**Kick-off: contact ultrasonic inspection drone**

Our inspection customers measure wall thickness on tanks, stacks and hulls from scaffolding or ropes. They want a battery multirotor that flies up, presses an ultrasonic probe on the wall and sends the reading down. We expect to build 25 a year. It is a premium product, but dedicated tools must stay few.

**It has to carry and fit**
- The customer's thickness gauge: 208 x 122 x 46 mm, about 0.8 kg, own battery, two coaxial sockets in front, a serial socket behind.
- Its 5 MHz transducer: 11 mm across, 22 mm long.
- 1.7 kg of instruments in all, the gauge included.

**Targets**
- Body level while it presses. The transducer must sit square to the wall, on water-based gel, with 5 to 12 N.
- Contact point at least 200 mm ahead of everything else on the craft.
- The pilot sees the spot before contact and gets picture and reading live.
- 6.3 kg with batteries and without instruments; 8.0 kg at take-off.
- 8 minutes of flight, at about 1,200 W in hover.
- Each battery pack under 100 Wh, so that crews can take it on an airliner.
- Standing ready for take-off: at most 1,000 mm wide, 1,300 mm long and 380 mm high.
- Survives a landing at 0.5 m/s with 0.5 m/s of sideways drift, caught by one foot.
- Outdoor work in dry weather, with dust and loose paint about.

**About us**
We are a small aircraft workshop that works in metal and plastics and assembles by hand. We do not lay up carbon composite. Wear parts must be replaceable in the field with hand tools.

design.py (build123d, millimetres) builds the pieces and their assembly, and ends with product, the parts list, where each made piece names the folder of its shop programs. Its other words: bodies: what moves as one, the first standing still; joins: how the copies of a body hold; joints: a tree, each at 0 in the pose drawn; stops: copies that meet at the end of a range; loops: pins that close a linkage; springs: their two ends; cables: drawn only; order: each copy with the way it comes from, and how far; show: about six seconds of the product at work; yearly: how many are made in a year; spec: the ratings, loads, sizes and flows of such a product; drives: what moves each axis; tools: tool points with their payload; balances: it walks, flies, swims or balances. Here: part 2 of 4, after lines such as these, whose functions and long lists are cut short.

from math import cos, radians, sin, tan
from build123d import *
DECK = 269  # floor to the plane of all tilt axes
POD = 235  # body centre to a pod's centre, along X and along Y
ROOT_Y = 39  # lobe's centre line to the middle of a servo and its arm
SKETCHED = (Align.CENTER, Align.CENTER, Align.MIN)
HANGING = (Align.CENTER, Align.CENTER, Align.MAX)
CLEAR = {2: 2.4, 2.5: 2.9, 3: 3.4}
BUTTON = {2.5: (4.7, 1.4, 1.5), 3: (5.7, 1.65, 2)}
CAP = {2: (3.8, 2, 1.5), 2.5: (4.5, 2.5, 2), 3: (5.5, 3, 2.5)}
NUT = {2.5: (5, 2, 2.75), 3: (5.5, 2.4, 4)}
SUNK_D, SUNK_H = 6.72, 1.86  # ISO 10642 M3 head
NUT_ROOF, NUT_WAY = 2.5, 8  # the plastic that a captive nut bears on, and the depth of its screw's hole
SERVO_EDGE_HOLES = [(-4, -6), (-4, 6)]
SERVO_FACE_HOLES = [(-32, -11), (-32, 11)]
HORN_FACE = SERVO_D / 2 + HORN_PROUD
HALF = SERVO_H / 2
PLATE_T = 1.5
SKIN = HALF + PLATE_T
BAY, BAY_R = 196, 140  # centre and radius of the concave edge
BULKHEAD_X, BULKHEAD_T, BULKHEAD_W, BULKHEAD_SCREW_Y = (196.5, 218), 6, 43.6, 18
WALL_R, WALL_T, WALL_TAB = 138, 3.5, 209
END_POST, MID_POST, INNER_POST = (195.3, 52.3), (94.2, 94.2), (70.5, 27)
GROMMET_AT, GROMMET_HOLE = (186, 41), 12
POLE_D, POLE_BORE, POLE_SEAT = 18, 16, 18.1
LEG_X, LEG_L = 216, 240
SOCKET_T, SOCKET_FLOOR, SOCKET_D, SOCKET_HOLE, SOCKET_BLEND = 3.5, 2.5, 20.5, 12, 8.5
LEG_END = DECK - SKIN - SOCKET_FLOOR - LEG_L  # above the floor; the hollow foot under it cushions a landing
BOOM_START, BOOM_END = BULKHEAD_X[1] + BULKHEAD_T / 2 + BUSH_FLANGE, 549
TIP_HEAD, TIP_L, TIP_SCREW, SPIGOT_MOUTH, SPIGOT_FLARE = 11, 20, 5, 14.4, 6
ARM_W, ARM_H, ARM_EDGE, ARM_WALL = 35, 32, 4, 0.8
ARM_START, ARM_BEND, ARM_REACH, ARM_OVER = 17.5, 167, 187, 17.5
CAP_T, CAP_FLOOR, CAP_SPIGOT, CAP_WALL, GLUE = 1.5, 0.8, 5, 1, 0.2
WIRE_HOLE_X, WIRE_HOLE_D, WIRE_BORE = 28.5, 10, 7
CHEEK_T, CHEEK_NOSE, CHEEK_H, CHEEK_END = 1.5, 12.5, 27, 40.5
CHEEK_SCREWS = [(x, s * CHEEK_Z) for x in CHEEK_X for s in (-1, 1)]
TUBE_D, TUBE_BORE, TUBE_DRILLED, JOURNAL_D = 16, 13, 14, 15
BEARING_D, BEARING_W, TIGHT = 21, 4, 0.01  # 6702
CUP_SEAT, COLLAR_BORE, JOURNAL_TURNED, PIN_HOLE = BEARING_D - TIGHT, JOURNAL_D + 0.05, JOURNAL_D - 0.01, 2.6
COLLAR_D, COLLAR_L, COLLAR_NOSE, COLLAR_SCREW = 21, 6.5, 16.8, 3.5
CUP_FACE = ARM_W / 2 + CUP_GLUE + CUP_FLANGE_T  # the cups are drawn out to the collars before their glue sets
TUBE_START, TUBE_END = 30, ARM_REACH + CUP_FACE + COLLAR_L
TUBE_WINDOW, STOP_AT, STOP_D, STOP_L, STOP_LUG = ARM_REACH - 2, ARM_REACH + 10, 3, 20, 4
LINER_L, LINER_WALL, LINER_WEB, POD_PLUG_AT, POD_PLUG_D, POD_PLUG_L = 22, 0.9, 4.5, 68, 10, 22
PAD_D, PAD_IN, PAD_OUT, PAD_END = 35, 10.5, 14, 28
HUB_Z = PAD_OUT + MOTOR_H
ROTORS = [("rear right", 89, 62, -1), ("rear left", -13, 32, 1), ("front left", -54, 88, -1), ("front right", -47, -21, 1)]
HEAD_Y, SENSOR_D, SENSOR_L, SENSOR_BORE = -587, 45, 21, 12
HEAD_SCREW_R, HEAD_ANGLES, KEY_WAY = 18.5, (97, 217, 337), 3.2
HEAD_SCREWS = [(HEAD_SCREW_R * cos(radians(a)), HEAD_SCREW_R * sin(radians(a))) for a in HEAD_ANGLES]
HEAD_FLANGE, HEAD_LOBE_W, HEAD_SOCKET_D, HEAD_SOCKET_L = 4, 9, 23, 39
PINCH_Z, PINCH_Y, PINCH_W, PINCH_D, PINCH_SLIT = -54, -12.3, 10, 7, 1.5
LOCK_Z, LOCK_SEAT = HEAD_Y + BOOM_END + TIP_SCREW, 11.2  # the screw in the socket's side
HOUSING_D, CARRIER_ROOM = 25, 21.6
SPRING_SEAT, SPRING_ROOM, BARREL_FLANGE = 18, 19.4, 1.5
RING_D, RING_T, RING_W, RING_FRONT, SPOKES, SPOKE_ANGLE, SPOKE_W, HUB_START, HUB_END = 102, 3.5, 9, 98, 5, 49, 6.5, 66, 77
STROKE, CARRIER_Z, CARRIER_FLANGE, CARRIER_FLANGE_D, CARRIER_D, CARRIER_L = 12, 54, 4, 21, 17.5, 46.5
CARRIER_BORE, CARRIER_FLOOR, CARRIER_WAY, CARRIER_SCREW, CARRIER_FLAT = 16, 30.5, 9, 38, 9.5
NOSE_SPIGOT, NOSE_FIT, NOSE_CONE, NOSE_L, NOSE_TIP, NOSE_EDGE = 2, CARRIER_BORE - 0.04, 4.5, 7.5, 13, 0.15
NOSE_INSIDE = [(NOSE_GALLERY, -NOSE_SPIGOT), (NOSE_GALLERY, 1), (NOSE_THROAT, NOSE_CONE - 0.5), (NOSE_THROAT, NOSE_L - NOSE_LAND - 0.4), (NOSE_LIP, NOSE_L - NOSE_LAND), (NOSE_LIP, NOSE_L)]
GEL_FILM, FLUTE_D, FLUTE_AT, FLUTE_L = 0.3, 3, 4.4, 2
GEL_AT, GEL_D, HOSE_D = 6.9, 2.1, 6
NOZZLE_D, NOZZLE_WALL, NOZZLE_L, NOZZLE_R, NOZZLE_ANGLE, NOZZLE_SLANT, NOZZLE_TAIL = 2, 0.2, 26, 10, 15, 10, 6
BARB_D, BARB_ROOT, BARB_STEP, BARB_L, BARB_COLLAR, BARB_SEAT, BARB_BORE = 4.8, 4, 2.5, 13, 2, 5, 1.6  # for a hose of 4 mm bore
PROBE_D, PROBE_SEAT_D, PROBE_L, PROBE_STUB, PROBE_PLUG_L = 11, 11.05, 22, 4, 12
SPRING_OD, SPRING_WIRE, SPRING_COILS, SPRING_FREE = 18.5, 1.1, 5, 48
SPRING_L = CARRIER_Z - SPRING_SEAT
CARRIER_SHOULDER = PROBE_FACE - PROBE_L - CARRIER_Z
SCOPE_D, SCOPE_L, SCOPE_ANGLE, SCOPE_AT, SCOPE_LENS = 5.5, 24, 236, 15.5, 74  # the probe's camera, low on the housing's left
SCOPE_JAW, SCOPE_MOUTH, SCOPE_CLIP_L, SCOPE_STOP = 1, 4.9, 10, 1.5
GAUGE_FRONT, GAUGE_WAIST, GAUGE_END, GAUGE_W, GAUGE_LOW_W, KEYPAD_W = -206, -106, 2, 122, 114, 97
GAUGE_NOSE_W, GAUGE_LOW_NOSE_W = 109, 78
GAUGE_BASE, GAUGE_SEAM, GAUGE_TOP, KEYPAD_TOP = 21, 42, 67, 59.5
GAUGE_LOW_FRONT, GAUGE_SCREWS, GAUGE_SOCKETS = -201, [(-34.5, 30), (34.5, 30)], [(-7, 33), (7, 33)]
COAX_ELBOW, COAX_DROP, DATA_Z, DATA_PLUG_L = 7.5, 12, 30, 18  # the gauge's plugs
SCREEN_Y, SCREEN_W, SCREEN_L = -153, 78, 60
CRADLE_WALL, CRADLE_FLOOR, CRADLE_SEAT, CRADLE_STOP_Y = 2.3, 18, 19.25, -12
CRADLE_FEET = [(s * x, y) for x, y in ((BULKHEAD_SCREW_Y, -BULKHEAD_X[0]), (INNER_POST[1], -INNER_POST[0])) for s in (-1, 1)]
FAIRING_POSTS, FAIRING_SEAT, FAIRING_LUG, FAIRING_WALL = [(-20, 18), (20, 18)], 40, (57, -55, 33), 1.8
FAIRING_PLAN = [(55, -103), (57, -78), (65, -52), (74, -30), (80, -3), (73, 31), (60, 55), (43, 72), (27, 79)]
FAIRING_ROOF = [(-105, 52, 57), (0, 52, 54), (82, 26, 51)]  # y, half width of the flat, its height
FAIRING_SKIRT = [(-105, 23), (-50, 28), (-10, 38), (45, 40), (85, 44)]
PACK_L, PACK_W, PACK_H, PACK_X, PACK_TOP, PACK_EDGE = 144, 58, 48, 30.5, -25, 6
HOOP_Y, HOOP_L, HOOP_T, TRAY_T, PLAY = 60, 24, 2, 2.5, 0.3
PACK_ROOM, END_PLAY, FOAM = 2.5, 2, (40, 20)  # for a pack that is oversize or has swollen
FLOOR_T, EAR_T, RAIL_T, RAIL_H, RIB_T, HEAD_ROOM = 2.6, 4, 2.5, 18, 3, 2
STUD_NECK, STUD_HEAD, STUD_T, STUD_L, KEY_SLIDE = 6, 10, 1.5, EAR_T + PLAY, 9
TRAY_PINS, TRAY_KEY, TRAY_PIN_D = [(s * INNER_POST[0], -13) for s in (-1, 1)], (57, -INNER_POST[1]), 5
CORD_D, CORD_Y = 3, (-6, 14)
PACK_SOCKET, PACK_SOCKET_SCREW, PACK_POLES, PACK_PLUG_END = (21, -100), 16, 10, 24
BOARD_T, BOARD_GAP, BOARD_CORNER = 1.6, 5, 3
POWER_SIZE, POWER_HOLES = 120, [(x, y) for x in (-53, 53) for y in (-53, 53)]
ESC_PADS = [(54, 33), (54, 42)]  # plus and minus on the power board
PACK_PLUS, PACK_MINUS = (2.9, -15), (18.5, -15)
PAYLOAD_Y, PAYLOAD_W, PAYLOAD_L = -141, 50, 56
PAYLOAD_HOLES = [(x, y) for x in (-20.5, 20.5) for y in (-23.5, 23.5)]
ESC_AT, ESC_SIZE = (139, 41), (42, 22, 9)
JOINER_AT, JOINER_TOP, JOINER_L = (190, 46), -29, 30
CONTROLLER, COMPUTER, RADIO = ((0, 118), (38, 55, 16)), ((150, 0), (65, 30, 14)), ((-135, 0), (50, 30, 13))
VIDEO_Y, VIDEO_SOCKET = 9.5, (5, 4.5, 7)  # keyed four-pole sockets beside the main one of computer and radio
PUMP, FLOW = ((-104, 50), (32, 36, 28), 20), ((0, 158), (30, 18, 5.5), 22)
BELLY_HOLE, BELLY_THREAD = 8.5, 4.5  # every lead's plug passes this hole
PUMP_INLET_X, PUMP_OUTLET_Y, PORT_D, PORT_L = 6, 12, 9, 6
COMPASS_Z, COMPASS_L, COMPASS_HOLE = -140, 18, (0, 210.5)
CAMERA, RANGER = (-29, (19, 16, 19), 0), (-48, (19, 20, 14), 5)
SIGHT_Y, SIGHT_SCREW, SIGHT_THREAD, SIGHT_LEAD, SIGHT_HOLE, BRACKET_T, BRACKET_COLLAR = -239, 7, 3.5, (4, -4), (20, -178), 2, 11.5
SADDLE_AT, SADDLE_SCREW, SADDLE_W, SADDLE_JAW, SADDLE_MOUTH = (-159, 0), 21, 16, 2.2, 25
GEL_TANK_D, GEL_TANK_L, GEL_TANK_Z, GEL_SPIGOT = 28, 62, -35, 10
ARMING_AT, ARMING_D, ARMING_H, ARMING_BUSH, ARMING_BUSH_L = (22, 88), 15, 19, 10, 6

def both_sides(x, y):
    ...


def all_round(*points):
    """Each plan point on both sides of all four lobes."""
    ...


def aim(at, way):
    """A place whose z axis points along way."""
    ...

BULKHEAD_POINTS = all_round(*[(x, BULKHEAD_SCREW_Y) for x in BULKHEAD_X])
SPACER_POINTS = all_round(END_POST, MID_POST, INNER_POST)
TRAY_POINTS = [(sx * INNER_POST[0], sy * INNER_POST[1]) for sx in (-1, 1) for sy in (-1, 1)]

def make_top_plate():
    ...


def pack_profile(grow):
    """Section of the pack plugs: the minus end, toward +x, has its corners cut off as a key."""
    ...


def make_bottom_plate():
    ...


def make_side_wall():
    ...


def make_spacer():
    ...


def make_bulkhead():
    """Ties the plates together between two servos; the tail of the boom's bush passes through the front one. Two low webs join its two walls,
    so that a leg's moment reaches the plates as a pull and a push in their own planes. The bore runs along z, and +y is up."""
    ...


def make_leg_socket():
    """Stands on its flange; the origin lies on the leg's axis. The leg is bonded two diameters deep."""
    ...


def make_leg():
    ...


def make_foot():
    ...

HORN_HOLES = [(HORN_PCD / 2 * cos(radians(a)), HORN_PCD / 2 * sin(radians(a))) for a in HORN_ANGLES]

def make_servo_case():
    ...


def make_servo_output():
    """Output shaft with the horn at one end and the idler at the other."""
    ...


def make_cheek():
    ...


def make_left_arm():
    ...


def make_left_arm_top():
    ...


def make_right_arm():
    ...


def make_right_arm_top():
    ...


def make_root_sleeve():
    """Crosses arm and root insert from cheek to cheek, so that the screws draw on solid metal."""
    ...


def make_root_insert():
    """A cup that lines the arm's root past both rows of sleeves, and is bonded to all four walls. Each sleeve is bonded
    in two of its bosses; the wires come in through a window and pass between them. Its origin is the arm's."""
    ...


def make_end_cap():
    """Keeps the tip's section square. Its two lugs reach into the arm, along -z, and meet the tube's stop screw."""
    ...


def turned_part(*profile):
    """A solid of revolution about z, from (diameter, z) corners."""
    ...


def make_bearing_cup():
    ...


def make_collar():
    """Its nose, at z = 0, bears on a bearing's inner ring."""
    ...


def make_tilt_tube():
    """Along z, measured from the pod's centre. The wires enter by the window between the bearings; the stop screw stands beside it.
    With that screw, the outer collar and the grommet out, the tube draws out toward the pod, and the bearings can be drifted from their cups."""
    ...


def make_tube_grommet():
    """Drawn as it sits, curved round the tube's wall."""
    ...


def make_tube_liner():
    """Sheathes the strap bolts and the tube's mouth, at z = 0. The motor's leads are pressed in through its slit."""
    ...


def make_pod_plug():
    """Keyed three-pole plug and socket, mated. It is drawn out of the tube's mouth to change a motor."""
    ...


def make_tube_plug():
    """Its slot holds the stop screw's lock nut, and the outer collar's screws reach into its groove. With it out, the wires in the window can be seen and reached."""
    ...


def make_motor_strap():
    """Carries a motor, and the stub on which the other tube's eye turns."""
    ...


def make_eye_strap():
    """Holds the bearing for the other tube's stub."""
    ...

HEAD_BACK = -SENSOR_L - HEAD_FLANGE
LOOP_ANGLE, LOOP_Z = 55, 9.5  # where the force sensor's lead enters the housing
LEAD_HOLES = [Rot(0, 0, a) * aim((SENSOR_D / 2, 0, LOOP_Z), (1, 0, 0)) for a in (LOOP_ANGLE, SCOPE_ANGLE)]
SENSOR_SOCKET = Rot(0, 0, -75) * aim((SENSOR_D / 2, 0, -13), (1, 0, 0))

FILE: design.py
def make_head_socket():
    """Stops against the boom's tip, where the screw in its side clocks it, and is clamped by a bolt and nut across its slit. It has a lobe for each of the sensor's screws."""
    rear, stop = -SENSOR_L - HEAD_SOCKET_L, HEAD_Y + BOOM_END + TIP_HEAD
    with BuildPart() as socket:
        with BuildSketch(Plane.XY.offset(HEAD_BACK)) as flange:
            Circle(HEAD_SOCKET_D / 2 + 3)
            with PolarLocations(HEAD_SCREW_R / 2, 3, HEAD_ANGLES[0]):
                SlotCenterToCenter(HEAD_SCREW_R, HEAD_LOBE_W)
            fillet([v for v in flange.vertices() if abs(Vector(v.X, v.Y).length - HEAD_SOCKET_D / 2 - 3) < 0.01 and abs(v.Y) > 0.01], 3)
        extrude(amount=HEAD_FLANGE)
        add(turned_part((0, HEAD_BACK), (HEAD_SOCKET_D + 3, HEAD_BACK), (HEAD_SOCKET_D, HEAD_BACK - 1.5), (HEAD_SOCKET_D, rear + 1), (HEAD_SOCKET_D - 1, rear), (0, rear)))
        with Locations(aim((0, PINCH_Y, PINCH_Z), (1, 0, 0))):
            Cylinder(PINCH_D / 2, PINCH_W)
            Hole(CLEAR[2.5] / 2)
        with Locations(aim((PINCH_W / 2, PINCH_Y, PINCH_Z), (1, 0, 0)), aim((LOCK_SEAT, 0, LOCK_Z), (1, 0, 0))):
            Cylinder(2.6, PINCH_W, align=SKETCHED, mode=Mode.SUBTRACT)  # spot faces
        with BuildSketch(Plane.YZ.offset(-PINCH_W / 2)), Locations((PINCH_Y, PINCH_Z)):
            RegularPolygon((NUT[2.5][0] + GLUE) / 2, 6, major_radius=False, rotation=30)  # the nut's seat
        extrude(amount=-PINCH_W, mode=Mode.SUBTRACT)
        with Locations(aim((LOCK_SEAT, 0, LOCK_Z), (1, 0, 0))):
            Hole(PIN_HOLE / 2, LOCK_SEAT)
        add(turned_part((0, -SENSOR_L), (SENSOR_BORE, -SENSOR_L), (SENSOR_BORE, stop), (POLE_SEAT, stop), (POLE_SEAT, rear + 0.5), (POLE_SEAT + 1, rear), (0, rear)), mode=Mode.SUBTRACT)
        with Locations((0, PINCH_Y, stop - 3)):
            Box(PINCH_SLIT, PINCH_W, HEAD_SOCKET_L, align=HANGING, mode=Mode.SUBTRACT)
        with Locations(*HEAD_SCREWS):
            Hole(CLEAR[3] / 2)
    return socket.part


def make_force_sensor():
    with BuildPart() as sensor:
        add(turned_part((SENSOR_BORE, 0), (SENSOR_D - 0.6, 0), (SENSOR_D, -0.3), (SENSOR_D, -5), (SENSOR_D - 4, -5), (SENSOR_D - 4, -6), (SENSOR_D, -6), (SENSOR_D, 0.3 - SENSOR_L), (SENSOR_D - 0.6, -SENSOR_L), (SENSOR_BORE, -SENSOR_L)))
        with Locations(*[aim((x, y, z), (0, 0, s)) for x, y in HEAD_SCREWS for z, s in ((0, 1), (-SENSOR_L, -1))]):
            Hole(1.5, 5)
        with Locations(SENSOR_SOCKET):
            Hole(2.5, 6)  # keyed four-pole socket
    return sensor.part


def make_sensor_plug():
    return turned_part((0, -6), (4.4, -6), (5, -5.7), (5, 3), (3.5, 5), (0, 5))


def barrel_flange(grow):
    """Round, with a flat that clocks the barrel in its housing."""
    with BuildSketch() as plan:
        Circle(HOUSING_D / 2 + 1.5 + grow)
        with Locations(Rot(0, 0, LOOP_ANGLE) * Pos(HOUSING_D / 2 - 1 + grow, 0)):
            Rectangle(5, HOUSING_D, align=(Align.MIN, Align.CENTER), mode=Mode.SUBTRACT)
    return plan.sketch


def make_probe_barrel():
    """Seats and guides the spring, and stops the carrier. It slips into the housing from behind."""
    stop, d = CARRIER_Z - STROKE, CARRIER_ROOM - 2 * GLUE
    with BuildPart() as barrel:
        extrude(barrel_flange(0), amount=BARREL_FLANGE)
        add(turned_part((0, 0), (d, 0), (d, stop), (0, stop)))
        add(turned_part((0, 0), (SPRING_ROOM - 2, 0), (SPRING_ROOM - 2, SPRING_SEAT - 3), (14, SPRING_SEAT - 2), (14, SPRING_SEAT), (SPRING_ROOM, SPRING_SEAT), (SPRING_ROOM, stop), (0, stop)), mode=Mode.SUBTRACT)
        with Locations(*LEAD_HOLES):
            Hole(BELLY_HOLE / 2, SENSOR_D / 2)
    return barrel.part


def scope_clip():
    """Two jaws and two end stops on the housing's +x side, into which the probe's camera snaps."""
    wall, r, mouth = HOUSING_D / 2 - 1, SCOPE_D / 2, SCOPE_MOUTH / 2
    lip = (r**2 - mouth**2) ** 0.5
    with BuildPart() as clip:
        with BuildSketch(Plane.XY.offset(SCOPE_LENS - SCOPE_L / 2)), Locations((SCOPE_AT, 0)):
            Circle(r + SCOPE_JAW)
            Circle(r, mode=Mode.SUBTRACT)
            half = [(0, mouth), (lip + 0.4, mouth), (lip + 2, mouth + 0.8), (2 * r, mouth + 0.8)]
            Polygon(*[(x, -y) for x, y in half], *reversed(half), align=None, mode=Mode.SUBTRACT)
        extrude(amount=SCOPE_CLIP_L / 2, both=True)
        with Locations(*[(wall, 0, SCOPE_LENS - SCOPE_L / 2 + s * (SCOPE_L + SCOPE_STOP + GLUE) / 2) for s in (-1, 1)]):
            Box(SCOPE_AT - r + 1 - wall, 4, SCOPE_STOP, align=(Align.MIN, Align.CENTER, Align.CENTER))
    return clip.part


def make_contact_ring():
    """Lies on the wall and tells the force sensor how the head leans. Its stem houses the probe, and comes off with three screws."""
    stop, guide, r = CARRIER_Z + CARRIER_FLANGE, CARRIER_D + 0.4, RING_D / 2
    with BuildPart() as ring:
        with BuildSketch(Plane.XZ):
            with Locations((r - RING_T / 2, RING_FRONT - RING_W / 2)):
                RectangleRounded(RING_T, RING_W, 1)
        revolve(axis=Axis.Z)
        for k in range(SPOKES):
            with BuildSketch(Plane.XZ.rotated((0, 0, SPOKE_ANGLE + 360 / SPOKES * k))):
                Polygon((11, HUB_START + 1), (r - 2, RING_FRONT - RING_W + 1), (r - 2, RING_FRONT - 2), (11, HUB_END - 2), align=None)
            extrude(amount=SPOKE_W / 2, both=True)
        with Locations(Rot(0, 0, LOOP_ANGLE) * Pos(HOUSING_D / 2 - 1.5, 0, HEAD_FLANGE)):
            Box(7, 11.5, 2 * (LOOP_Z - HEAD_FLANGE) + 0.5, align=(Align.MIN, Align.CENTER, Align.MIN))  # cable boss
        add(turned_part((CARRIER_ROOM, 0), (SENSOR_D + 1, 0), (SENSOR_D + 1, HEAD_FLANGE), (HOUSING_D + 4, HEAD_FLANGE), (HOUSING_D, HEAD_FLANGE + 2), (HOUSING_D, HUB_END - 1), (HOUSING_D - 2, HUB_END),
                        (guide, HUB_END), (guide, stop + 0.4), (guide + 0.8, stop), (CARRIER_ROOM, stop)))
        with BuildSketch(Plane.YZ):  # a key for the carrier's flat, so that the gel's inlet stays on top
            key, start = CARRIER_FLAT + GLUE, CARRIER_Z - STROKE + PLAY
            Polygon((key, stop), (key, start + 0.5), (key + 0.5, start), (CARRIER_ROOM / 2 + 0.2, start), (CARRIER_ROOM / 2 + 0.2, stop), align=None)
        extrude(amount=CARRIER_FLAT / 2, both=True)
        add(scope_clip(), rotation=(0, 0, SCOPE_ANGLE))
        extrude(barrel_flange(GLUE), amount=BARREL_FLANGE, mode=Mode.SUBTRACT)
        with Locations(*LEAD_HOLES):
            Hole(BELLY_HOLE / 2, SENSOR_D / 2)
        with Locations(*[(x, y, HEAD_FLANGE) for x, y in HEAD_SCREWS]):
            Hole(CLEAR[3] / 2, HEAD_FLANGE)
        with Locations((*HEAD_SCREWS[2], RING_FRONT)):
            Hole(KEY_WAY / 2, RING_FRONT - HUB_START)  # the key's way to the screw behind this spoke
    return ring.part


def make_probe_carrier():
    """z = 0 is the spring's seat. The transducer goes in from the front, to a shoulder, and a set screw clamps it."""
    recess = CARRIER_L - NOSE_SPIGOT
    with BuildPart() as carrier:
        add(turned_part((CARRIER_BORE, 0), (CARRIER_FLANGE_D, 0), (CARRIER_FLANGE_D, CARRIER_FLANGE), (CARRIER_D, CARRIER_FLANGE), (CARRIER_D, CARRIER_L - 0.3), (CARRIER_D - 0.6, CARRIER_L), (CARRIER_BORE, CARRIER_L), (CARRIER_BORE, recess),
                        (PROBE_SEAT_D, recess), (PROBE_SEAT_D, CARRIER_SHOULDER), (CARRIER_WAY, CARRIER_SHOULDER), (CARRIER_WAY, CARRIER_FLOOR), (CARRIER_BORE, CARRIER_FLOOR)))
        with Locations((0, GEL_AT, recess)):
            Hole(GEL_D / 2, recess - CARRIER_FLOOR)
        with Locations(aim((0, -CARRIER_D / 2, CARRIER_SCREW), (0, -1, 0))):
            Hole(1.5, CARRIER_D / 2)
        with Locations((0, CARRIER_FLAT)):
            Box(CARRIER_FLANGE_D, CARRIER_FLANGE, CARRIER_FLANGE, align=(Align.CENTER, Align.MIN, Align.MIN), mode=Mode.SUBTRACT)
    return carrier.part


def make_probe_nose():
    """An irrigated shoe. Its rim lands on the wall and holds the transducer's face one film of gel off it. The gel leaves the gallery
    by one flute at the top, crosses the face, and drives the air ahead of it out through the notch at the bottom."""
    with BuildPart() as nose:
        add(turned_part((NOSE_FIT - 0.4, -NOSE_SPIGOT), (NOSE_FIT, 0.2 - NOSE_SPIGOT), (NOSE_FIT, 0), (CARRIER_D, 0), (CARRIER_D, 0.5), (NOSE_TIP, NOSE_CONE), (NOSE_TIP, NOSE_L - NOSE_EDGE),
                        (NOSE_TIP - 2 * NOSE_EDGE, NOSE_L), *reversed(NOSE_INSIDE)))
        with Locations((0, FLUTE_AT, NOSE_L)):
            Hole(FLUTE_D / 2, FLUTE_L)
        with Locations((0, 0, NOSE_L)):
            Box(FLUTE_D, NOSE_TIP, GEL_FILM, align=(Align.CENTER, Align.MAX, Align.MAX), mode=Mode.SUBTRACT)
    return nose.part


def nozzle_path():
    """From the gallery rearward; the tail is set over toward the carrier's axis to make room for the hose."""
    with BuildLine(Plane.YZ) as path:
        Line((0, 0), (0, -NOZZLE_L))
        first = JernArc((0, -NOZZLE_L), (0, -1), NOZZLE_R, -NOZZLE_ANGLE)
        slant = PolarLine(first @ 1, NOZZLE_SLANT, -90 - NOZZLE_ANGLE)
        second = JernArc(slant @ 1, slant % 1, NOZZLE_R, NOZZLE_ANGLE)
        PolarLine(second @ 1, NOZZLE_TAIL, -90)
    return path.wire()


def make_gel_nozzle():
    with BuildPart() as nozzle:
        with BuildSketch():
            Circle(NOZZLE_D / 2)
            Circle(NOZZLE_D / 2 - NOZZLE_WALL, mode=Mode.SUBTRACT)
        sweep(path=nozzle_path())
    return nozzle.part


def barbs(tip):
    """Two barbs for a hose of 4 mm bore, as (diameter, z) corners from z = tip toward -z."""
    return [(BARB_ROOT - 0.6, tip), (BARB_D, tip - BARB_STEP), (BARB_ROOT, tip - BARB_STEP), (BARB_ROOT, tip - BARB_STEP - 0.9), (BARB_D, tip - 2 * BARB_STEP), (BARB_ROOT, tip - 2 * BARB_STEP)]


def make_hose_barb():
    """The nozzle's tail ends in it at z = 0; the hose comes from +z."""
    tip = BARB_L - BARB_SEAT
    return turned_part((BARB_BORE, 0), (BARB_BORE, tip), *barbs(tip), (BARB_ROOT, BARB_COLLAR - BARB_SEAT), (HOSE_D, BARB_COLLAR - BARB_SEAT), (HOSE_D, -BARB_SEAT), (GEL_D, -BARB_SEAT), (GEL_D, 0))


def make_transducer():
    return turned_part((0, 0), (PROBE_D - 0.4, 0), (PROBE_D, -0.2), (PROBE_D, -PROBE_L), (5, -PROBE_L), (5, -PROBE_L - PROBE_STUB), (0, -PROBE_L - PROBE_STUB))


def make_probe_plug():
    """Its mouth, at z = 0, lies on the transducer's back."""
    return turned_part((5, 0), (7, 0), (7, 3 - PROBE_PLUG_L), (5, -PROBE_PLUG_L), (0, -PROBE_PLUG_L), (0, -PROBE_STUB), (5, -PROBE_STUB))


def make_probe_camera():
    """Its window, at z = 0, looks along +z."""
    return turned_part((0, -0.3), (SCOPE_D - 1, -0.3), (SCOPE_D - 1, 0), (SCOPE_D, 0), (SCOPE_D, -SCOPE_L), (0, -SCOPE_L))


def make_probe_spring():
    return turned_part((SPRING_OD - 2 * SPRING_WIRE, 0), (SPRING_OD, 0), (SPRING_OD, SPRING_L), (SPRING_OD - 2 * SPRING_WIRE, SPRING_L))


# ---------------------------------------------------------------- gauge


def gauge_foot(grow):
    """Plan of the display end's lower half."""
    w, front = GAUGE_LOW_W / 2 + grow, GAUGE_LOW_FRONT - grow
    with BuildSketch() as plan:
        side = [(GAUGE_LOW_NOSE_W / 2 + grow / 2, front), (w - 4.5, GAUGE_LOW_FRONT + 14 - grow / 2), (w, GAUGE_WAIST + grow)]
        Polygon(*side, *[(-x, y) for x, y in reversed(side)], align=None)
        fillet(plan.vertices(), 4 + grow)
    return plan.sketch


def make_gauge_case():
    with BuildPart() as case:
        with BuildSketch(Plane.XY.offset(GAUGE_SEAM)) as top:
            Polygon((-GAUGE_NOSE_W / 2, GAUGE_FRONT), (GAUGE_NOSE_W / 2, GAUGE_FRONT), (GAUGE_W / 2, GAUGE_WAIST), (-GAUGE_W / 2, GAUGE_WAIST), align=None)
            fillet(top.vertices(), 11)
        extrude(amount=GAUGE_TOP - GAUGE_SEAM, taper=4)
        fillet(case.edges().group_by(Axis.Z)[-1], 6)
        with BuildSketch(Plane.XY.offset(GAUGE_BASE)):
            with Locations((0, GAUGE_END)):
                RectangleRounded(KEYPAD_W, 130, 9, align=(Align.CENTER, Align.MAX))
        keypad = extrude(amount=KEYPAD_TOP - GAUGE_BASE, mode=Mode.PRIVATE)
        add(keypad.fillet(3.5, keypad.edges().group_by(Axis.Z)[-1]))
        extrude(Pos(0, 0, GAUGE_BASE) * gauge_foot(0), amount=GAUGE_SEAM - GAUGE_BASE)
        with BuildSketch(Plane.XY.offset(GAUGE_TOP)):
            with Locations((0, SCREEN_Y - 2)):
                RectangleRounded(SCREEN_W + 14, SCREEN_L + 18, 10)
        extrude(amount=-1.5, taper=60, mode=Mode.SUBTRACT)  # bezel
        with Locations((0, SCREEN_Y, GAUGE_TOP)):
            Box(SCREEN_W, SCREEN_L, 2.5, align=HANGING, mode=Mode.SUBTRACT)
        with Locations((0, -53, KEYPAD_TOP)):
            Box(76, 92, 0.8, align=HANGING, mode=Mode.SUBTRACT)
        with Locations(*[aim((x, GAUGE_LOW_FRONT, z), (0, -1, 0)) for x, z in GAUGE_SCREWS]):
            Hole(1.5, 7)
        with Locations(*[aim((x, GAUGE_LOW_FRONT, z), (0, -1, 0)) for x, z in GAUGE_SOCKETS]):
            Hole(2.5, 6)
        with Locations((0, GAUGE_END, DATA_Z)):
            Box(8, 12, 4, mode=Mode.SUBTRACT)  # data socket
    return case.part


def make_coax_plug():
    """An elbow plug for one of the transducer's two sockets; the socket's face is y = 0."""
    with BuildPart() as plug:
        with Locations(aim((0, 0, 0), (0, 1, 0))):
            Cylinder(2.5, 6, align=SKETCHED)
            Cylinder(3.2, COAX_ELBOW, align=HANGING)
        with Locations((0, -COAX_ELBOW, 0)):
            Box(7, 7, 7)
            Cylinder(2.8, COAX_DROP, align=HANGING)
    return plug.part


def make_data_plug():
    with BuildPart() as plug:
        Box(12, DATA_PLUG_L, 8, align=(Align.CENTER, Align.MIN, Align.CENTER))
        fillet(plug.edges().filter_by(Axis.Y), 2)
        Box(8, 6, 4, align=(Align.CENTER, Align.MAX, Align.CENTER))
    return plug.part


def make_gauge_screen():
    with BuildPart() as screen:
        with Locations((0, SCREEN_Y, GAUGE_TOP - 2.5)):
            Box(SCREEN_W, SCREEN_L, 1, align=SKETCHED)
    return screen.part


def make_gauge_keys():
    """The embossed keys of the membrane keypad."""
    with BuildPart() as keys:
        with Locations((0, -53, KEYPAD_TOP - 0.8)):
            Box(76, 92, 0.3, align=SKETCHED)
        extrude(Pos(0, 0, KEYPAD_TOP - 0.5) * key_plan(), amount=1.5)
    return keys.part


def key_plan():
    with BuildSketch() as plan:
        with Locations((0, -15), (0, -29), (0, -90)), GridLocations(16, 0, 4, 1):
            RectangleRounded(13.5, 10, 2)
        with Locations((0, -59.5)):
            RectangleRounded(12, 12, 2)
            with PolarLocations(0, 4):
                Polygon((9, -8), (20, 0), (9, 8), align=None)
                Polygon((21, 4), (21, 21), (4, 21), align=None)
    return plan.sketch

def make_gauge_face():
    with BuildPart() as face:
        with BuildSketch(Plane.XY.offset(KEYPAD_TOP - 0.5)):
            with Locations((0, -53)):
                Rectangle(76, 92)
            add(key_plan(), mode=Mode.SUBTRACT)
        extrude(amount=0.5)
    return face.part


CRADLE_FRONT = GAUGE_LOW_FRONT - CRADLE_WALL
FAIRING_NUTS = [Pos(x, y, FAIRING_SEAT) for x, y in FAIRING_POSTS] + [Pos(s * FAIRING_LUG[0], *FAIRING_LUG[1:]) * Rot(0, 0, 90 * s) * Rot(90, 0, 0) for s in (-1, 1)]


def nut_slot():
    """Room for an M2.5 screw that enters at z = 0, and for its lock nut, which is slid in from +y."""
    flats, _, height = NUT[2.5]
    with BuildPart() as slot:
        with BuildSketch(Plane.XY.offset(-NUT_ROOF)):
            RegularPolygon((flats + GLUE) / 2, 6, major_radius=False, rotation=30)
            Rectangle(flats + GLUE, flats, align=(Align.CENTER, Align.MIN))
        extrude(amount=-height - GLUE)
        Cylinder(CLEAR[2.5] / 2, NUT_WAY, align=HANGING)
    return slot.part


def make_gauge_cradle():
    lug_x, lug_y, lug_z = FAIRING_LUG
    with BuildPart() as cradle:
        with BuildSketch(Plane.XY.offset(CRADLE_FLOOR)):
            add(gauge_foot(CRADLE_WALL))
        extrude(amount=GAUGE_SEAM - 0.2 - CRADLE_FLOOR)
        extrude(Pos(0, 0, GAUGE_BASE) * gauge_foot(PLAY), amount=GAUGE_TOP, mode=Mode.SUBTRACT)
        with Locations((0, GAUGE_WAIST, GAUGE_BASE)):
            Box(KEYPAD_W + 2 * PLAY, 20, GAUGE_TOP, align=SKETCHED, mode=Mode.SUBTRACT)
        with Locations((0, GAUGE_LOW_FRONT, GAUGE_BASE)):
            Box(GAUGE_LOW_NOSE_W - 4, PLAY, 16, align=(Align.CENTER, Align.MAX, Align.MIN))  # the gauge is drawn against this pad
        with BuildSketch(Plane.XY.offset(CRADLE_FLOOR)) as tail:
            Polygon((-36, -110), (36, -110), (36, lug_y - 12), (lug_x, lug_y - 5), (lug_x, lug_y + 5), (36, lug_y + 12), (26, 24), (-26, 24), (-36, lug_y + 12), (-lug_x, lug_y + 5), (-lug_x, lug_y - 5), (-36, lug_y - 12), align=None)
            with Locations((0, CRADLE_STOP_Y)):
                Rectangle(KEYPAD_W + 2 * PLAY, 12)
        extrude(amount=GAUGE_BASE - CRADLE_FLOOR)
        with Locations(*[(x, y, CRADLE_FLOOR) for x, y in both_sides(KEYPAD_W / 2 + PLAY + 2, CRADLE_STOP_Y)]):
            Box(4, 12, 11, align=SKETCHED)  # side stops for the keypad's end
        with BuildSketch(Plane.XY.offset(CRADLE_FLOOR)):
            with Locations((0, -150)):
                RectangleRounded(90, 70, 10)
            with Locations((0, -46)):
                RectangleRounded(36, 104, 8)
        extrude(amount=GAUGE_BASE - CRADLE_FLOOR, mode=Mode.SUBTRACT)
        with Locations(*[(x, y, SKIN) for x, y in CRADLE_FEET]):
            Cylinder(4.5, CRADLE_FLOOR - SKIN, align=SKETCHED)
        with Locations(*[(x, y, GAUGE_BASE) for x, y in CRADLE_FEET]):
            CounterBoreHole(CLEAR[2.5] / 2, 2.7, GAUGE_BASE - CRADLE_SEAT, GAUGE_BASE)
        with Locations(*[(x, y, FAIRING_SEAT) for x, y in FAIRING_POSTS]):
            Cylinder(4.5, FAIRING_SEAT - SKIN, align=HANGING)
        with Locations(*[(x, y, CRADLE_FLOOR) for x, y in both_sides(lug_x - 3.75, lug_y)]):
            Box(7.5, 10, lug_z + 4.5 - CRADLE_FLOOR, align=SKETCHED)
        slot = nut_slot()
        with Locations(*FAIRING_NUTS):
            add(slot, mode=Mode.SUBTRACT)
        for points, d in ((GAUGE_SCREWS, CLEAR[3]), (GAUGE_SOCKETS, 7)):
            with Locations(*[aim((x, CRADLE_FRONT, z), (0, -1, 0)) for x, z in points]):
                Hole(d / 2, 4)
    return cradle.part


def fairing_body(inset):
    """The teardrop plan under a roof with a flat ridge and two sloping wings."""
    side = [(x - inset * (y < 75), y - inset * (y > 50)) for x, y in FAIRING_PLAN]
    other = [(-x, y) for x, y in side]
    with BuildPart() as body:
        for y, ridge, z in FAIRING_ROOF:
            with BuildSketch(Plane.XZ.offset(-y)):
                eave = z - inset - 0.36 * (90 - ridge)
                Polygon((-90, 0), (90, 0), (90, eave), (ridge, z - inset), (-ridge, z - inset), (-90, eave), align=None)
        loft(ruled=True)
        with BuildSketch():
            with BuildLine():
                Spline(*side)
                Line(side[-1], other[-1])
                Spline(*other)
                Line(other[0], side[0])
            make_face()
        extrude(amount=GAUGE_TOP, mode=Mode.INTERSECT)
    return body.part


FAIRING_SCREW_X = FAIRING_LUG[0] + 5.5


def make_fairing():
    lug_x, lug_y, lug_z = FAIRING_LUG
    with BuildPart() as fairing:
        add(fairing_body(0))
        add(fairing_body(FAIRING_WALL), mode=Mode.SUBTRACT)
        with BuildSketch(Plane.YZ):
            with BuildLine():
                Spline(*FAIRING_SKIRT)
                Polyline(FAIRING_SKIRT[-1], (FAIRING_SKIRT[-1][0], -1), (FAIRING_SKIRT[0][0], -1), FAIRING_SKIRT[0])
            make_face()
        extrude(amount=100, both=True, mode=Mode.SUBTRACT)
        with BuildSketch():
            with Locations((0, GAUGE_END + 0.8)):
                RectangleRounded(KEYPAD_W + 1.6, 130, 9, align=(Align.CENTER, Align.MAX))
        extrude(amount=GAUGE_TOP, mode=Mode.SUBTRACT)
        with Locations(*[(x, y, FAIRING_SEAT) for x, y in FAIRING_POSTS]):
            Cylinder(4.5, 12.5, align=SKETCHED)
        with Locations(*[(x, y, GAUGE_TOP) for x, y in FAIRING_POSTS]):
            CounterBoreHole(CLEAR[2.5] / 2, 2.6, GAUGE_TOP - FAIRING_SEAT - 2)
        for s in (-1, 1):
            with Locations(aim((s * lug_x, lug_y, lug_z), (s, 0, 0))):
                Cylinder(4.5, 6.5, align=SKETCHED)
            with Locations(aim((s * (FAIRING_SCREW_X + 5), lug_y, lug_z), (s, 0, 0))):
                CounterBoreHole(CLEAR[2.5] / 2, 2.7, 5, 11)
    return fairing.part


# ---------------------------------------------------------------- supply and electrics

PACK_Z = PACK_TOP - PACK_H / 2
BAY_IN, BAY_OUT, BAY_FLOOR, BAY_TOP = PACK_X - PACK_W / 2 - PLAY, PACK_X + PACK_W / 2 + PACK_ROOM, PACK_TOP - PACK_H, PACK_TOP + PACK_ROOM
CORD_X = PACK_X + PACK_W / 2 + CORD_D / 2
RAIL_X = CORD_X + CORD_D / 2 + RAIL_T / 2
BARB, LATCH_W, LATCH_ROOT = 1.5, 14, 51


def make_pack():
    with BuildPart() as pack:
        with BuildSketch(Plane.XZ):
            RectangleRounded(PACK_W, PACK_H, PACK_EDGE)
        extrude(amount=PACK_L / 2, both=True)
        fillet(pack.edges().group_by(Axis.Y)[0], 2)
    return pack.part


def make_battery_tray():
    """A cassette. On the bench the packs slide into its hoops, over a latch each and under foam; it then hangs on four studs by
    its keyholes, and is pushed forward until two pins spring into the bottom plate. Its key lets it on one way round only."""
    front, rear, width, low = -PACK_L / 2, PACK_L / 2, 2 * (BAY_OUT + HOOP_T), BAY_FLOOR - FLOOR_T
    bays = both_sides((BAY_IN + BAY_OUT) / 2, (BAY_FLOOR + BAY_TOP) / 2)
    with BuildSketch() as frame:
        with Locations((0, low)):
            Rectangle(width, -SKIN - HEAD_ROOM - low, align=(Align.CENTER, Align.MIN))  # passes under the plate's screw heads
        fillet(frame.vertices().group_by(Axis.Y)[0], PACK_EDGE + HOOP_T)
    with BuildPart() as tray:
        with BuildSketch(Plane.XY.offset(-SKIN)):
            with Locations(*[(x, y - KEY_SLIDE / 2) for x, y in TRAY_POINTS]):
                RectangleRounded(18, KEY_SLIDE + 18, 4)
            with Locations(*[(x, y - KEY_SLIDE / 2) for x, y in TRAY_POINTS]):
                SlotCenterToCenter(KEY_SLIDE, STUD_NECK + 2 * PLAY, rotation=90, mode=Mode.SUBTRACT)
            with Locations(*[(x, y - KEY_SLIDE) for x, y in TRAY_POINTS]):
                Circle(STUD_HEAD / 2 + PLAY, mode=Mode.SUBTRACT)
        extrude(amount=-EAR_T)
        for x, y in TRAY_PINS:
            with Locations((x, y - 3, -SKIN)):
                Box(9, 26, TRAY_T, align=(Align.CENTER, Align.MIN, Align.MAX))  # the pin's spring
            with Locations((x, y, -SKIN)):
                Cylinder(TRAY_PIN_D / 2, BARB, align=SKETCHED)
            s = 1 if x > 0 else -1
            with BuildSketch(Plane.XZ.offset(3 - y)):  # finger grip
                Polygon(*[(x + s * u, -SKIN - v) for u, v in ((2, 1), (4.5, 1), (4.5, 10), (13, 10), (13, 12.5), (2, 12.5))][::-s], align=None)
            extrude(amount=-12)
        with Locations((*TRAY_KEY, -SKIN)):
            Cylinder(TRAY_PIN_D / 2, 2 * PLATE_T, align=SKETCHED)
        with Locations(*[(x, y, -SKIN) for x, y in both_sides(RAIL_X, 0)]):
            Box(RAIL_T, PACK_L, RAIL_H, align=HANGING)  # deep rails close beside the studs carry the hoops
        with Locations(*[(0, s * INNER_POST[1], -SKIN) for s in (-1, 1)]):
            Box(2 * RAIL_X, 6, 5, align=HANGING)  # cross bars keep the rails upright
        for y in (-HOOP_Y, HOOP_Y):
            with BuildSketch(Plane.XZ.offset(-y)):
                add(frame.sketch)
                with Locations(*bays):
                    RectangleRounded(BAY_OUT - BAY_IN, BAY_TOP - BAY_FLOOR, PACK_EDGE, mode=Mode.SUBTRACT)
            extrude(amount=HOOP_L / 2, both=True)
            with Locations((0, y, -SKIN)):
                Box(2 * BAY_OUT, HOOP_L - 2 * RIB_T, -SKIN - BAY_TOP - HOOP_T, align=HANGING, mode=Mode.SUBTRACT)  # leaves a rib on each edge
        with BuildSketch(Plane.XZ.offset(-front)):
            add(frame.sketch)
            with Locations(*both_sides(PACK_X, PACK_Z)):
                RectangleRounded(PACK_W - 10, PACK_H - 10, 8, mode=Mode.SUBTRACT)
        extrude(amount=HOOP_T)
        catch = rear + END_PLAY + PLAY
        for x in (-PACK_X, PACK_X):
            with Locations((x, LATCH_ROOT, BAY_FLOOR)), GridLocations(LATCH_W + 1, 0, 2, 1):
                Box(1, HOOP_L, 3 * FLOOR_T, align=(Align.CENTER, Align.MIN, Align.CENTER), mode=Mode.SUBTRACT)  # frees the latch
            with BuildSketch(Plane.YZ.offset(x)):
                Polygon((rear, low), (catch + 7, low), (catch + 7, BAY_FLOOR - 0.5), (catch + 1.5, BAY_FLOOR + BARB), (catch, BAY_FLOOR + BARB), (catch, BAY_FLOOR), (rear, BAY_FLOOR), align=None)
            extrude(amount=LATCH_W / 2, both=True)
    return tray.part


def make_pack_foam():
    """Drawn as it sits, squeezed from 4 mm."""
    with BuildPart() as foam:
        Box(*FOAM, PACK_ROOM + PLAY, align=HANGING)
    return foam.part


def make_tray_stud():
    """Its neck stands on the bottom plate, at z = 0."""
    top = STUD_L + STUD_T
    return turned_part((CLEAR[2.5], 0), (STUD_NECK, 0), (STUD_NECK, STUD_L), (STUD_HEAD - 0.8, STUD_L), (STUD_HEAD, STUD_L + 0.4), (STUD_HEAD, top - 0.4), (STUD_HEAD - 0.8, top), (CLEAR[2.5], top))


def make_cord():
    """An elastic loop round both packs."""
    with BuildSketch(Plane.XZ) as loop:
        RectangleRounded(2 * CORD_X, PACK_H + CORD_D, PACK_EDGE + CORD_D / 2)
    path = loop.sketch.wire()
    with BuildPart() as cord:
        with BuildSketch(Plane(origin=path @ 0, z_dir=path % 0)):
            Circle(CORD_D / 2)
        sweep(path=path)
    return cord.part


def make_pack_socket():
    """Its flange lies under the plate, at z = 0."""
    with BuildPart() as socket:
        with BuildSketch():
            RectangleRounded(2 * PACK_SOCKET_SCREW + 7, 15, 3)
            with GridLocations(2 * PACK_SOCKET_SCREW, 0, 2, 1):
                Circle(1.25, mode=Mode.SUBTRACT)
        extrude(amount=-BELLY_THREAD)
        extrude(pack_profile(0), amount=4)
        with BuildSketch(Plane.XY.offset(-BELLY_THREAD)):
            add(pack_profile(0.5))
            add(pack_profile(-1), mode=Mode.SUBTRACT)
        extrude(amount=-8)
    return socket.part


def make_pack_plug():
    with BuildPart() as plug:
        with BuildSketch(Plane.XY.offset(-BELLY_THREAD)):
            add(pack_profile(-0.98))
        extrude(amount=-8)
        with BuildSketch(Plane.XY.offset(-PACK_PLUG_END)):
            add(pack_profile(0.5))
        extrude(amount=PACK_PLUG_END - BELLY_THREAD - 8)
    return plug.part


def board(width, length, holes, wires=()):
    """wires: (places, diameter) of the holes that leads are soldered in."""
    with BuildPart() as card:
        with BuildSketch():
            RectangleRounded(width, length, BOARD_CORNER)
            with Locations(*holes):
                Circle(1.6, mode=Mode.SUBTRACT)
            for places, d in wires:
                with Locations(*places):
                    Circle(d / 2, mode=Mode.SUBTRACT)
        extrude(amount=BOARD_T)
    return card.part


def make_power_board():
    return board(POWER_SIZE, POWER_SIZE, POWER_HOLES, [(all_round(*ESC_PADS), 3), ([(s * x, y) for x, y in (PACK_PLUS, PACK_MINUS) for s in (-1, 1)], 4.4)])


def make_payload_board():
    return board(PAYLOAD_W, PAYLOAD_L, PAYLOAD_HOLES)


def module(size, sockets=()):
    """A cased electronic module on z = 0, with a plug socket in each side that sockets names."""
    with BuildPart() as case:
        with BuildSketch():
            RectangleRounded(size[0], size[1], 2.5)
        extrude(amount=size[2])
        chamfer(case.edges().group_by(Axis.Z)[-1], 0.8)
        for x, y in sockets:
            with Locations((x * size[0] / 2, y * size[1] / 2, size[2] / 2)):
                Box(5 if x else 12, 12 if x else 5, 5, mode=Mode.SUBTRACT)
    return case.part


def make_speed_controller():
    length, width, height = ESC_SIZE
    with BuildPart() as controller:
        add(module(ESC_SIZE))
        with Locations((0, 0, height)), GridLocations(0, 3, 1, 6):
            Box(length - 12, 1.5, 2, align=HANGING, mode=Mode.SUBTRACT)  # cooling fins
    return controller.part


def make_radio():
    length, _, height = RADIO[1]
    with BuildPart() as radio:
        add(module(RADIO[1], [(1, 0)]))
        with Locations((length / 2, -VIDEO_Y, height / 2)):
            Box(*VIDEO_SOCKET, mode=Mode.SUBTRACT)  # Ethernet, from the computer
    return radio.part


def make_computer():
    length, _, height = COMPUTER[1]
    with BuildPart() as computer:
        add(module(COMPUTER[1], [(-1, 0)]))
        with Locations(*[(-length / 2, s * VIDEO_Y, height / 2) for s in (-1, 1)]):
            Box(*VIDEO_SOCKET, mode=Mode.SUBTRACT)  # USB for the probe's camera, and Ethernet to the radio
        with Locations((-5, 0)):
            Box(12, 1.2, 22, mode=Mode.SUBTRACT)  # memory card
        with Locations((7, 0)):
            Box(8.4, 2.6, 13, mode=Mode.SUBTRACT)  # data socket, which also reaches the flight controller
    return computer.part


def lenses(shape, places, proud):
    """The shape with lenses on it; places are (where, diameter)."""
    with BuildPart() as case:
        add(shape)
        for place, d in places:
            with Locations(place):
                Cylinder(d / 2, proud, align=SKETCHED)
                with Locations((0, 0, proud)):
                    Hole(d / 2 - 1, 1)
    return case.part


def belly_unit(unit):
    """A module that hangs under the plate on two M2.5 screws."""
    _, (width, depth, height), pitch = unit
    with BuildPart() as case:
        with BuildSketch():
            RectangleRounded(width, depth, 3)
        extrude(amount=-height)
        fillet(case.edges().group_by(Axis.Z)[0], 1.5)
        with GridLocations(pitch, 0, 2, 1):
            Hole(1.25, BELLY_THREAD)
    return case.part


def make_flow_sensor():
    return lenses(belly_unit(FLOW), [(aim((x, 0, -FLOW[1][2]), (0, 0, -1)), d) for x, d in ((-4.5, 8), (4.5, 6))], 1.2)


def make_gel_pump():
    """Both ports are push-in fittings for 6 mm hose; the outlet stands up through the plate."""
    with BuildPart() as pump:
        add(belly_unit(PUMP))
        with Locations(Pos(0, PUMP_OUTLET_Y), aim((PUMP_INLET_X, -PUMP[1][1] / 2, GEL_TANK_Z + SKIN), (0, -1, 0))):
            Cylinder(PORT_D / 2, PORT_L, align=SKETCHED)
            Cylinder(HOSE_D / 2, PORT_L, align=SKETCHED, mode=Mode.SUBTRACT)
    return pump.part


def sight_seat(unit):
    """The middle of a forward sight's back, in the body's axes."""
    return Pos(0, SIGHT_Y, unit[0]) * Rot(unit[2], 0, 0)


def sight(unit, glasses):
    """A module that looks along -y from its back at y = 0, with an M2 hole in each side; glasses are (x, diameter)."""
    width, depth, height = unit[1]
    with BuildPart() as case:
        Box(width, depth, height, align=(Align.CENTER, Align.MAX, Align.CENTER))
        fillet(case.edges().filter_by(Axis.Y), 1.5)
        with Locations(*[aim((s * width / 2, -SIGHT_SCREW, 0), (s, 0, 0)) for s in (-1, 1)]):
            Hole(1, SIGHT_THREAD)
    return lenses(case.part, [(aim((x, -depth, 0), (0, -1, 0)), d) for x, d in glasses], 3)


def make_camera():
    return sight(CAMERA, [(0, 12)])


def make_rangefinder():
    return sight(RANGER, [(-4.5, 8), (4.5, 8)])


SIGHT_W = CAMERA[1][0] + 2 * BRACKET_T


def make_sight_bracket():
    """Bonded on the front leg's socket. It holds the pilot's camera ahead of the leg, and aims the rangefinder under the contact ring."""
    top = -SKIN - SOCKET_T
    with BuildPart() as bracket:
        with BuildSketch(Plane.XY.offset(top)):
            with Locations((0, -LEG_X)):
                Circle(SOCKET_D / 2 + BRACKET_T)
                Rectangle(SIGHT_W, -SIGHT_Y - LEG_X, align=(Align.CENTER, Align.MAX))
                Circle(SOCKET_D / 2 + GLUE, mode=Mode.SUBTRACT)
            with Locations((0, SIGHT_Y + BRACKET_T)):
                Rectangle(SIGHT_W - 2 * BRACKET_T, 7, align=(Align.CENTER, Align.MIN), mode=Mode.SUBTRACT)
        extrude(amount=-BRACKET_COLLAR)
        with Locations((0, SIGHT_Y + BRACKET_T, top)):
            Box(SIGHT_W, BRACKET_T + SIGHT_SCREW + 4, top - RANGER[0] + RANGER[1][2] / 2, align=(Align.CENTER, Align.MAX, Align.MAX))
        for unit, side in ((CAMERA, 1), (RANGER, -1)):
            with Locations(sight_seat(unit)):
                Box(unit[1][0], 2 * unit[1][1], unit[1][2] + 6, align=(Align.CENTER, Align.MAX, Align.CENTER), mode=Mode.SUBTRACT)
                with Locations(aim((0, -SIGHT_SCREW, 0), (1, 0, 0))):
                    Cylinder(CLEAR[2] / 2, 2 * SIGHT_W, mode=Mode.SUBTRACT)
                with Locations(aim((side * SIGHT_LEAD[0], 0, side * SIGHT_LEAD[1]), (0, 1, 0))):
                    Cylinder(BELLY_HOLE / 2, 3 * BRACKET_T, mode=Mode.SUBTRACT)
    return bracket.part


def make_compass():
    with BuildPart() as compass:
        Cylinder(POLE_BORE / 2 - GLUE, COMPASS_L, align=HANGING)
        chamfer(compass.edges().filter_by(GeomType.CIRCLE), 1)
    return compass.part


def make_gel_tank():
    """A cartridge along z, with a barbed outlet at the high end and a bead on each side of its clip."""
    end = GEL_TANK_L / 2
    beads = [(GEL_TANK_D + rise, s * (SADDLE_W / 2 + 1) + dz) for s in (1, -1) for rise, dz in ((0, 0.8), (2, 0.8), (2, -0.8), (0, -0.8))]
    tip = end + GEL_SPIGOT
    return turned_part((0, end), (2.6, end), (2.6, tip), *barbs(tip), (BARB_ROOT, end), (10, end), (GEL_TANK_D, end - 5), *beads, (GEL_TANK_D, 2 - end), (GEL_TANK_D - 4, -end), (0, -end))


def make_tank_saddle():
    """The cartridge snaps up into its two jaws."""
    r, mouth = GEL_TANK_D / 2, SADDLE_MOUTH / 2
    lip = (r**2 - mouth**2) ** 0.5
    with BuildPart() as clip:
        with BuildSketch(Plane.YZ):
            Rectangle(2 * SADDLE_SCREW + 8, 6, align=(Align.CENTER, Align.MAX))
            with Locations((0, GEL_TANK_Z + SKIN)):
                Circle(r + SADDLE_JAW)
                Circle(r, mode=Mode.SUBTRACT)
                half = [(mouth, 0), (mouth, -lip - 0.5), (mouth + 2, -lip - 4), (mouth + 2, -2 * r)]
                Polygon(*[(-y, z) for y, z in half], *reversed(half), align=None, mode=Mode.SUBTRACT)
        extrude(amount=SADDLE_W / 2, both=True)
        with BuildSketch(Plane.XY.offset(-NUT_ROOF)), GridLocations(0, 2 * SADDLE_SCREW, 1, 2):
            RegularPolygon((NUT[2.5][0] + GLUE) / 2, 6, major_radius=False)  # the nuts' seats
        extrude(amount=-NUT_WAY, mode=Mode.SUBTRACT)
        with GridLocations(0, 2 * SADDLE_SCREW, 1, 2):
            Hole(CLEAR[2.5] / 2)
    return clip.part


def make_joiner():
    """Three-pole motor plug and socket, mated, in a sleeve."""
    with BuildPart() as joiner:
        with BuildSketch():
            RectangleRounded(14, 10, 4)
        extrude(amount=-JOINER_L)
        chamfer(joiner.edges().group_by(Axis.Z)[0], 1.5)
    return joiner.part


def make_arming_switch():
    """It stands on the plate, at z = 0, with its bush below."""
    neck, top = ARMING_H - 8, ARMING_H
    return turned_part((0, top), (ARMING_D - 4, top), (ARMING_D - 1, top - 1.5), (ARMING_D - 1, neck + 1), (ARMING_D - 5, neck + 1), (ARMING_D - 5, neck), (ARMING_D, neck), (ARMING_D, 0),
                       (ARMING_BUSH, 0), (ARMING_BUSH, -ARMING_BUSH_L), (0, -ARMING_BUSH_L))


def make_switch_nut():
    with BuildPart() as nut:
        with BuildSketch():
            RegularPolygon(6, 6, major_radius=False)
            Circle(ARMING_BUSH / 2, mode=Mode.SUBTRACT)
        extrude(amount=2)
    return nut.part


# ---------------------------------------------------------------- standard parts


def screw(d, length, head, key):
    """head: its (diameter, z) corners from the shank outward and up."""
    tip, top = 0.12 * d, head[-1][1]
    with BuildPart() as part:
        add(turned_part((0, -length), (d - 2 * tip, -length), (d, tip - length), *head, (0, top)))
        with BuildSketch(Plane.XY.offset(top)):
            RegularPolygon(key / 2, 6, major_radius=False)
        extrude(amount=-0.55 * key, mode=Mode.SUBTRACT)
    return part.part


def button(d, length):
    dk, k, key = BUTTON[d]
    return screw(d, length, [(d, 0), (dk, 0), (dk, 0.15 * k), (0.91 * dk, 0.4 * k), (0.42 * dk, k)], key)


def cap_screw(d, length):
    dk, k, key = CAP[d]
    return screw(d, length, [(d, 0), (dk, 0), (dk, 0.9 * k), (0.91 * dk, k)], key)


def sunk_screw(length):
    return screw(3, length, [(3, -SUNK_H), (SUNK_D, 0)], 2)


def set_screw(length):
    return screw(3, length, [(3, 0)], 1.5)


def lock_nut(d):
    flats, m, h = NUT[d]
    with BuildPart() as nut:
        with BuildSketch():
            RegularPolygon(flats / 2, 6, major_radius=False)
        extrude(amount=m)
        with Locations((0, 0, m)):
            Cone(0.47 * flats, 0.4 * flats, h - m, align=SKETCHED)
        Hole(d / 2)
    return nut.part


def ring(bore, outer, z0, z1):
    return turned_part((bore, z0), (outer, z0), (outer, z1), (bore, z1))


def grommet(hole, bore, panel):
    """The panel lies under z = 0."""
    return turned_part((bore, 2), (hole + 1, 2), (hole + 3, 1), (hole + 3, 0), (hole, 0), (hole, -panel), (hole + 2, -panel), (hole + 2, -panel - 0.5), (hole - 0.5, -panel - 2), (bore, -panel - 2))


def make_grommet():
    return grommet(GROMMET_HOLE, 8, PLATE_T)


def make_arm_grommet():
    return grommet(WIRE_HOLE_D, WIRE_BORE, ARM_WALL)


# ---------------------------------------------------------------- places

CENTRE = Pos(0, 0, DECK)
OVER = Rot(180, 0, 0)
LOBES = [CENTRE * Rot(0, 0, 90 * k) for k in range(4)]
# Eight alike stations. The second of each pod is the first turned over about the diagonal, so that its motor hangs.
STATIONS = [lobe * turn for lobe in LOBES for turn in (Location(), Location((0, 0, 0), (1, 1, 0), 180))]
UP = [1, -1] * 4
ROOTS = [s * Pos(POD, ROOT_Y) for s in STATIONS]
PODS = [s * Pos(POD, POD) for s in STATIONS]
TUBES = [p * Rot(0, 90, 0) for p in PODS]
MOTORS = [p * Pos(0, 0, PAD_OUT) for p in PODS]
HUBS = [Pos(p.position) * Rot(0, 0, ROTORS[n // 2][1 + n % 2]) * Rot(180 * (n % 2), 0, 0) * Pos(0, 0, HUB_Z) for n, p in enumerate(PODS)]
HANDS = [ROTORS[n // 2][3] * UP[n] for n in range(8)]
BLADES = [(n, HUBS[n] * Rot(0, 0, 360 / (2 + n % 2) * k)) for n in range(8) for k in range(2 + n % 2)]
CUPS = [p * Pos(ARM_REACH + s * CUP_FACE, 0) * Rot(0, 90 * s, 0) for p in PODS for s in (-1, 1)]
HEAD = CENTRE * Pos(0, HEAD_Y) * Rot(90, 0, 0)
SCOPE = HEAD * Rot(0, 0, SCOPE_ANGLE) * Pos(SCOPE_AT, 0, SCOPE_LENS)
NOZZLE = HEAD * Pos(0, GEL_AT, CARRIER_Z + CARRIER_L - NOSE_SPIGOT)
HOSE_END = NOZZLE * Pos(nozzle_path() @ 1) * OVER
BOOM = CENTRE * Pos(0, -BOOM_START) * Rot(90, 0, 0)
LEGS = [lobe * Pos(LEG_X, 0) for lobe in LOBES]
TOP_SCREWS = [p for p in BULKHEAD_POINTS + SPACER_POINTS if p not in CRADLE_FEET]
BOTTOM_SCREWS = [p for p in SPACER_POINTS if p not in TRAY_POINTS]


def upright(n):
    """Turns a piece at station n the right way up."""
    return Rot(180 * (n % 2), 0, 0)


def above(points, z):
    return [CENTRE * Pos(x, y, z) for x, y in points]


def below(points, z):
    return [CENTRE * Pos(x, y, z) * OVER for x, y in points]


def copies(shape, places):
    return [place * shape for place in places]


if __name__ == "__main__":
    lug_x, lug_y, lug_z = FAIRING_LUG
    tank = CENTRE * Pos(*SADDLE_AT, GEL_TANK_Z) * Rot(0, 90, 0)
    assembly = Compound(children=[
        CENTRE * Pos(0, 0, -SKIN) * make_bottom_plate(),  # Bottom plate-1
        CENTRE * Pos(0, 0, HALF) * make_top_plate(),  # Top plate-1
        *copies(make_side_wall(), LOBES),  # Side wall
        *copies(make_spacer(), above(SPACER_POINTS, 0)),  # Spacer
        *copies(make_bulkhead(), [lobe * Pos(sum(BULKHEAD_X) / 2, 0) * Location(Plane.YZ) for lobe in LOBES]),  # Bulkhead
        *copies(button(2.5, 6), above(TOP_SCREWS, SKIN)),  # Top screw
        *copies(button(2.5, 6), below(BOTTOM_SCREWS, -SKIN)),  # Bottom screw
        *copies(make_grommet(), above(all_round(GROMMET_AT), -HALF)),  # Grommet
        *copies(make_leg_socket(), [leg * Pos(0, 0, -SKIN) * OVER for leg in LEGS]),  # Leg socket
        *copies(button(2.5, 10), below(BULKHEAD_POINTS, -SKIN - SOCKET_T)),  # Leg screw
        *copies(make_leg(), [leg * Pos(0, 0, LEG_END - DECK) for leg in LEGS]),  # Leg
        LEGS[1] * Pos(0, 0, COMPASS_Z) * make_compass(),  # Compass-1
        *copies(make_foot(), [leg * Pos(0, 0, -DECK) for leg in LEGS]),  # Foot
        *copies(make_servo_case(), ROOTS),  # Servo case
        *copies(make_servo_output(), ROOTS),  # Servo output
        *copies(button(2.5, 5), [r * aim((x, y, s * SKIN), (0, 0, s)) for r in ROOTS for x, y in SERVO_EDGE_HOLES for s in (-1, 1)]),  # Servo screw
        *copies(button(2.5, 6), [r * aim((x, BAY - WALL_R - ROOT_Y, z), (0, 1, 0)) for r in ROOTS for x, z in SERVO_FACE_HOLES]),  # Wall screw
        *copies(make_cheek(), [r * Pos(0, s * HORN_FACE) * Rot(-90 * s, 0, 0) for r in ROOTS for s in (-1, 1)]),  # Cheek
        *copies(cap_screw(2, 5), [r * aim((x, s * (HORN_FACE + CHEEK_T), z), (0, s, 0)) for r in ROOTS for s in (-1, 1) for x, z in HORN_HOLES]),  # Horn screw
        *copies(button(3, 8), [r * aim((x, s * (HORN_FACE + CHEEK_T), z), (0, s, 0)) for r in ROOTS for s in (-1, 1) for x, z in CHEEK_SCREWS]),  # Cheek screw
        *copies(make_left_arm(), ROOTS[0::2]),  # Left arm
        *copies(make_left_arm_top(), ROOTS[0::2]),  # Left arm top
        *copies(make_right_arm(), ROOTS[1::2]),  # Right arm
        *copies(make_right_arm_top(), ROOTS[1::2]),  # Right arm top
        *copies(make_root_sleeve(), [r * aim((x, 0, z), (0, 1, 0)) for r in ROOTS for x, z in CHEEK_SCREWS]),  # Root sleeve
        *copies(make_arm_grommet(), [r * Pos(WIRE_HOLE_X, 0) * upright(n) * OVER * Pos(0, 0, ARM_H / 2) for n, r in enumerate(ROOTS)]),  # Arm grommet
        *copies(make_root_insert(), ROOTS),  # Root insert
        *copies(make_end_cap(), [p * Pos(ARM_REACH, ARM_OVER) * Rot(-90, 0, 0) for p in PODS]),  # End cap
        *copies(make_bearing_cup(), CUPS),  # Bearing cup
        *copies(ring(18.04, BEARING_D, 0, BEARING_W), [c * OVER for c in CUPS]),  # Tube bearing outer
        *copies(ring(JOURNAL_D, 18, 0, BEARING_W), [c * OVER for c in CUPS]),  # Tube bearing inner
        *copies(make_collar(), CUPS),  # Collar

        *copies(cap_screw(2.5, 5), [c * aim((0, s * COLLAR_D / 2, COLLAR_SCREW), (0, s, 0)) for c in CUPS for s in (-1, 1)]),  # Collar screw
        *copies(make_tilt_tube(), TUBES),  # Tilt tube
        *copies(make_tube_grommet(), [t * Pos(0, 0, TUBE_WINDOW) for t in TUBES]),  # Tube grommet
        *copies(set_screw(STOP_L), [t * aim((0, JOURNAL_D / 2 - 0.2, STOP_AT), (0, 1, 0)) for t in TUBES]),  # Stop screw
        *copies(lock_nut(STOP_D), [t * Pos(0, NUT[STOP_D][2] / 2, STOP_AT) * Rot(90, 0, 30) for t in TUBES]),  # Stop nut
        *copies(make_pod_plug(), [t * Pos(0, 0, POD_PLUG_AT) for t in TUBES]),  # Pod plug
        *copies(make_tube_liner(), [t * Pos(0, 0, TUBE_START) for t in TUBES]),  # Tube liner
        *copies(make_tube_plug(), [t * Pos(0, 0, TUBE_END) for t in TUBES]),  # Tube plug
        *copies(make_motor_strap(), PODS),  # Motor strap
        *copies(make_eye_strap(), [p * OVER for p in PODS]),  # Eye strap
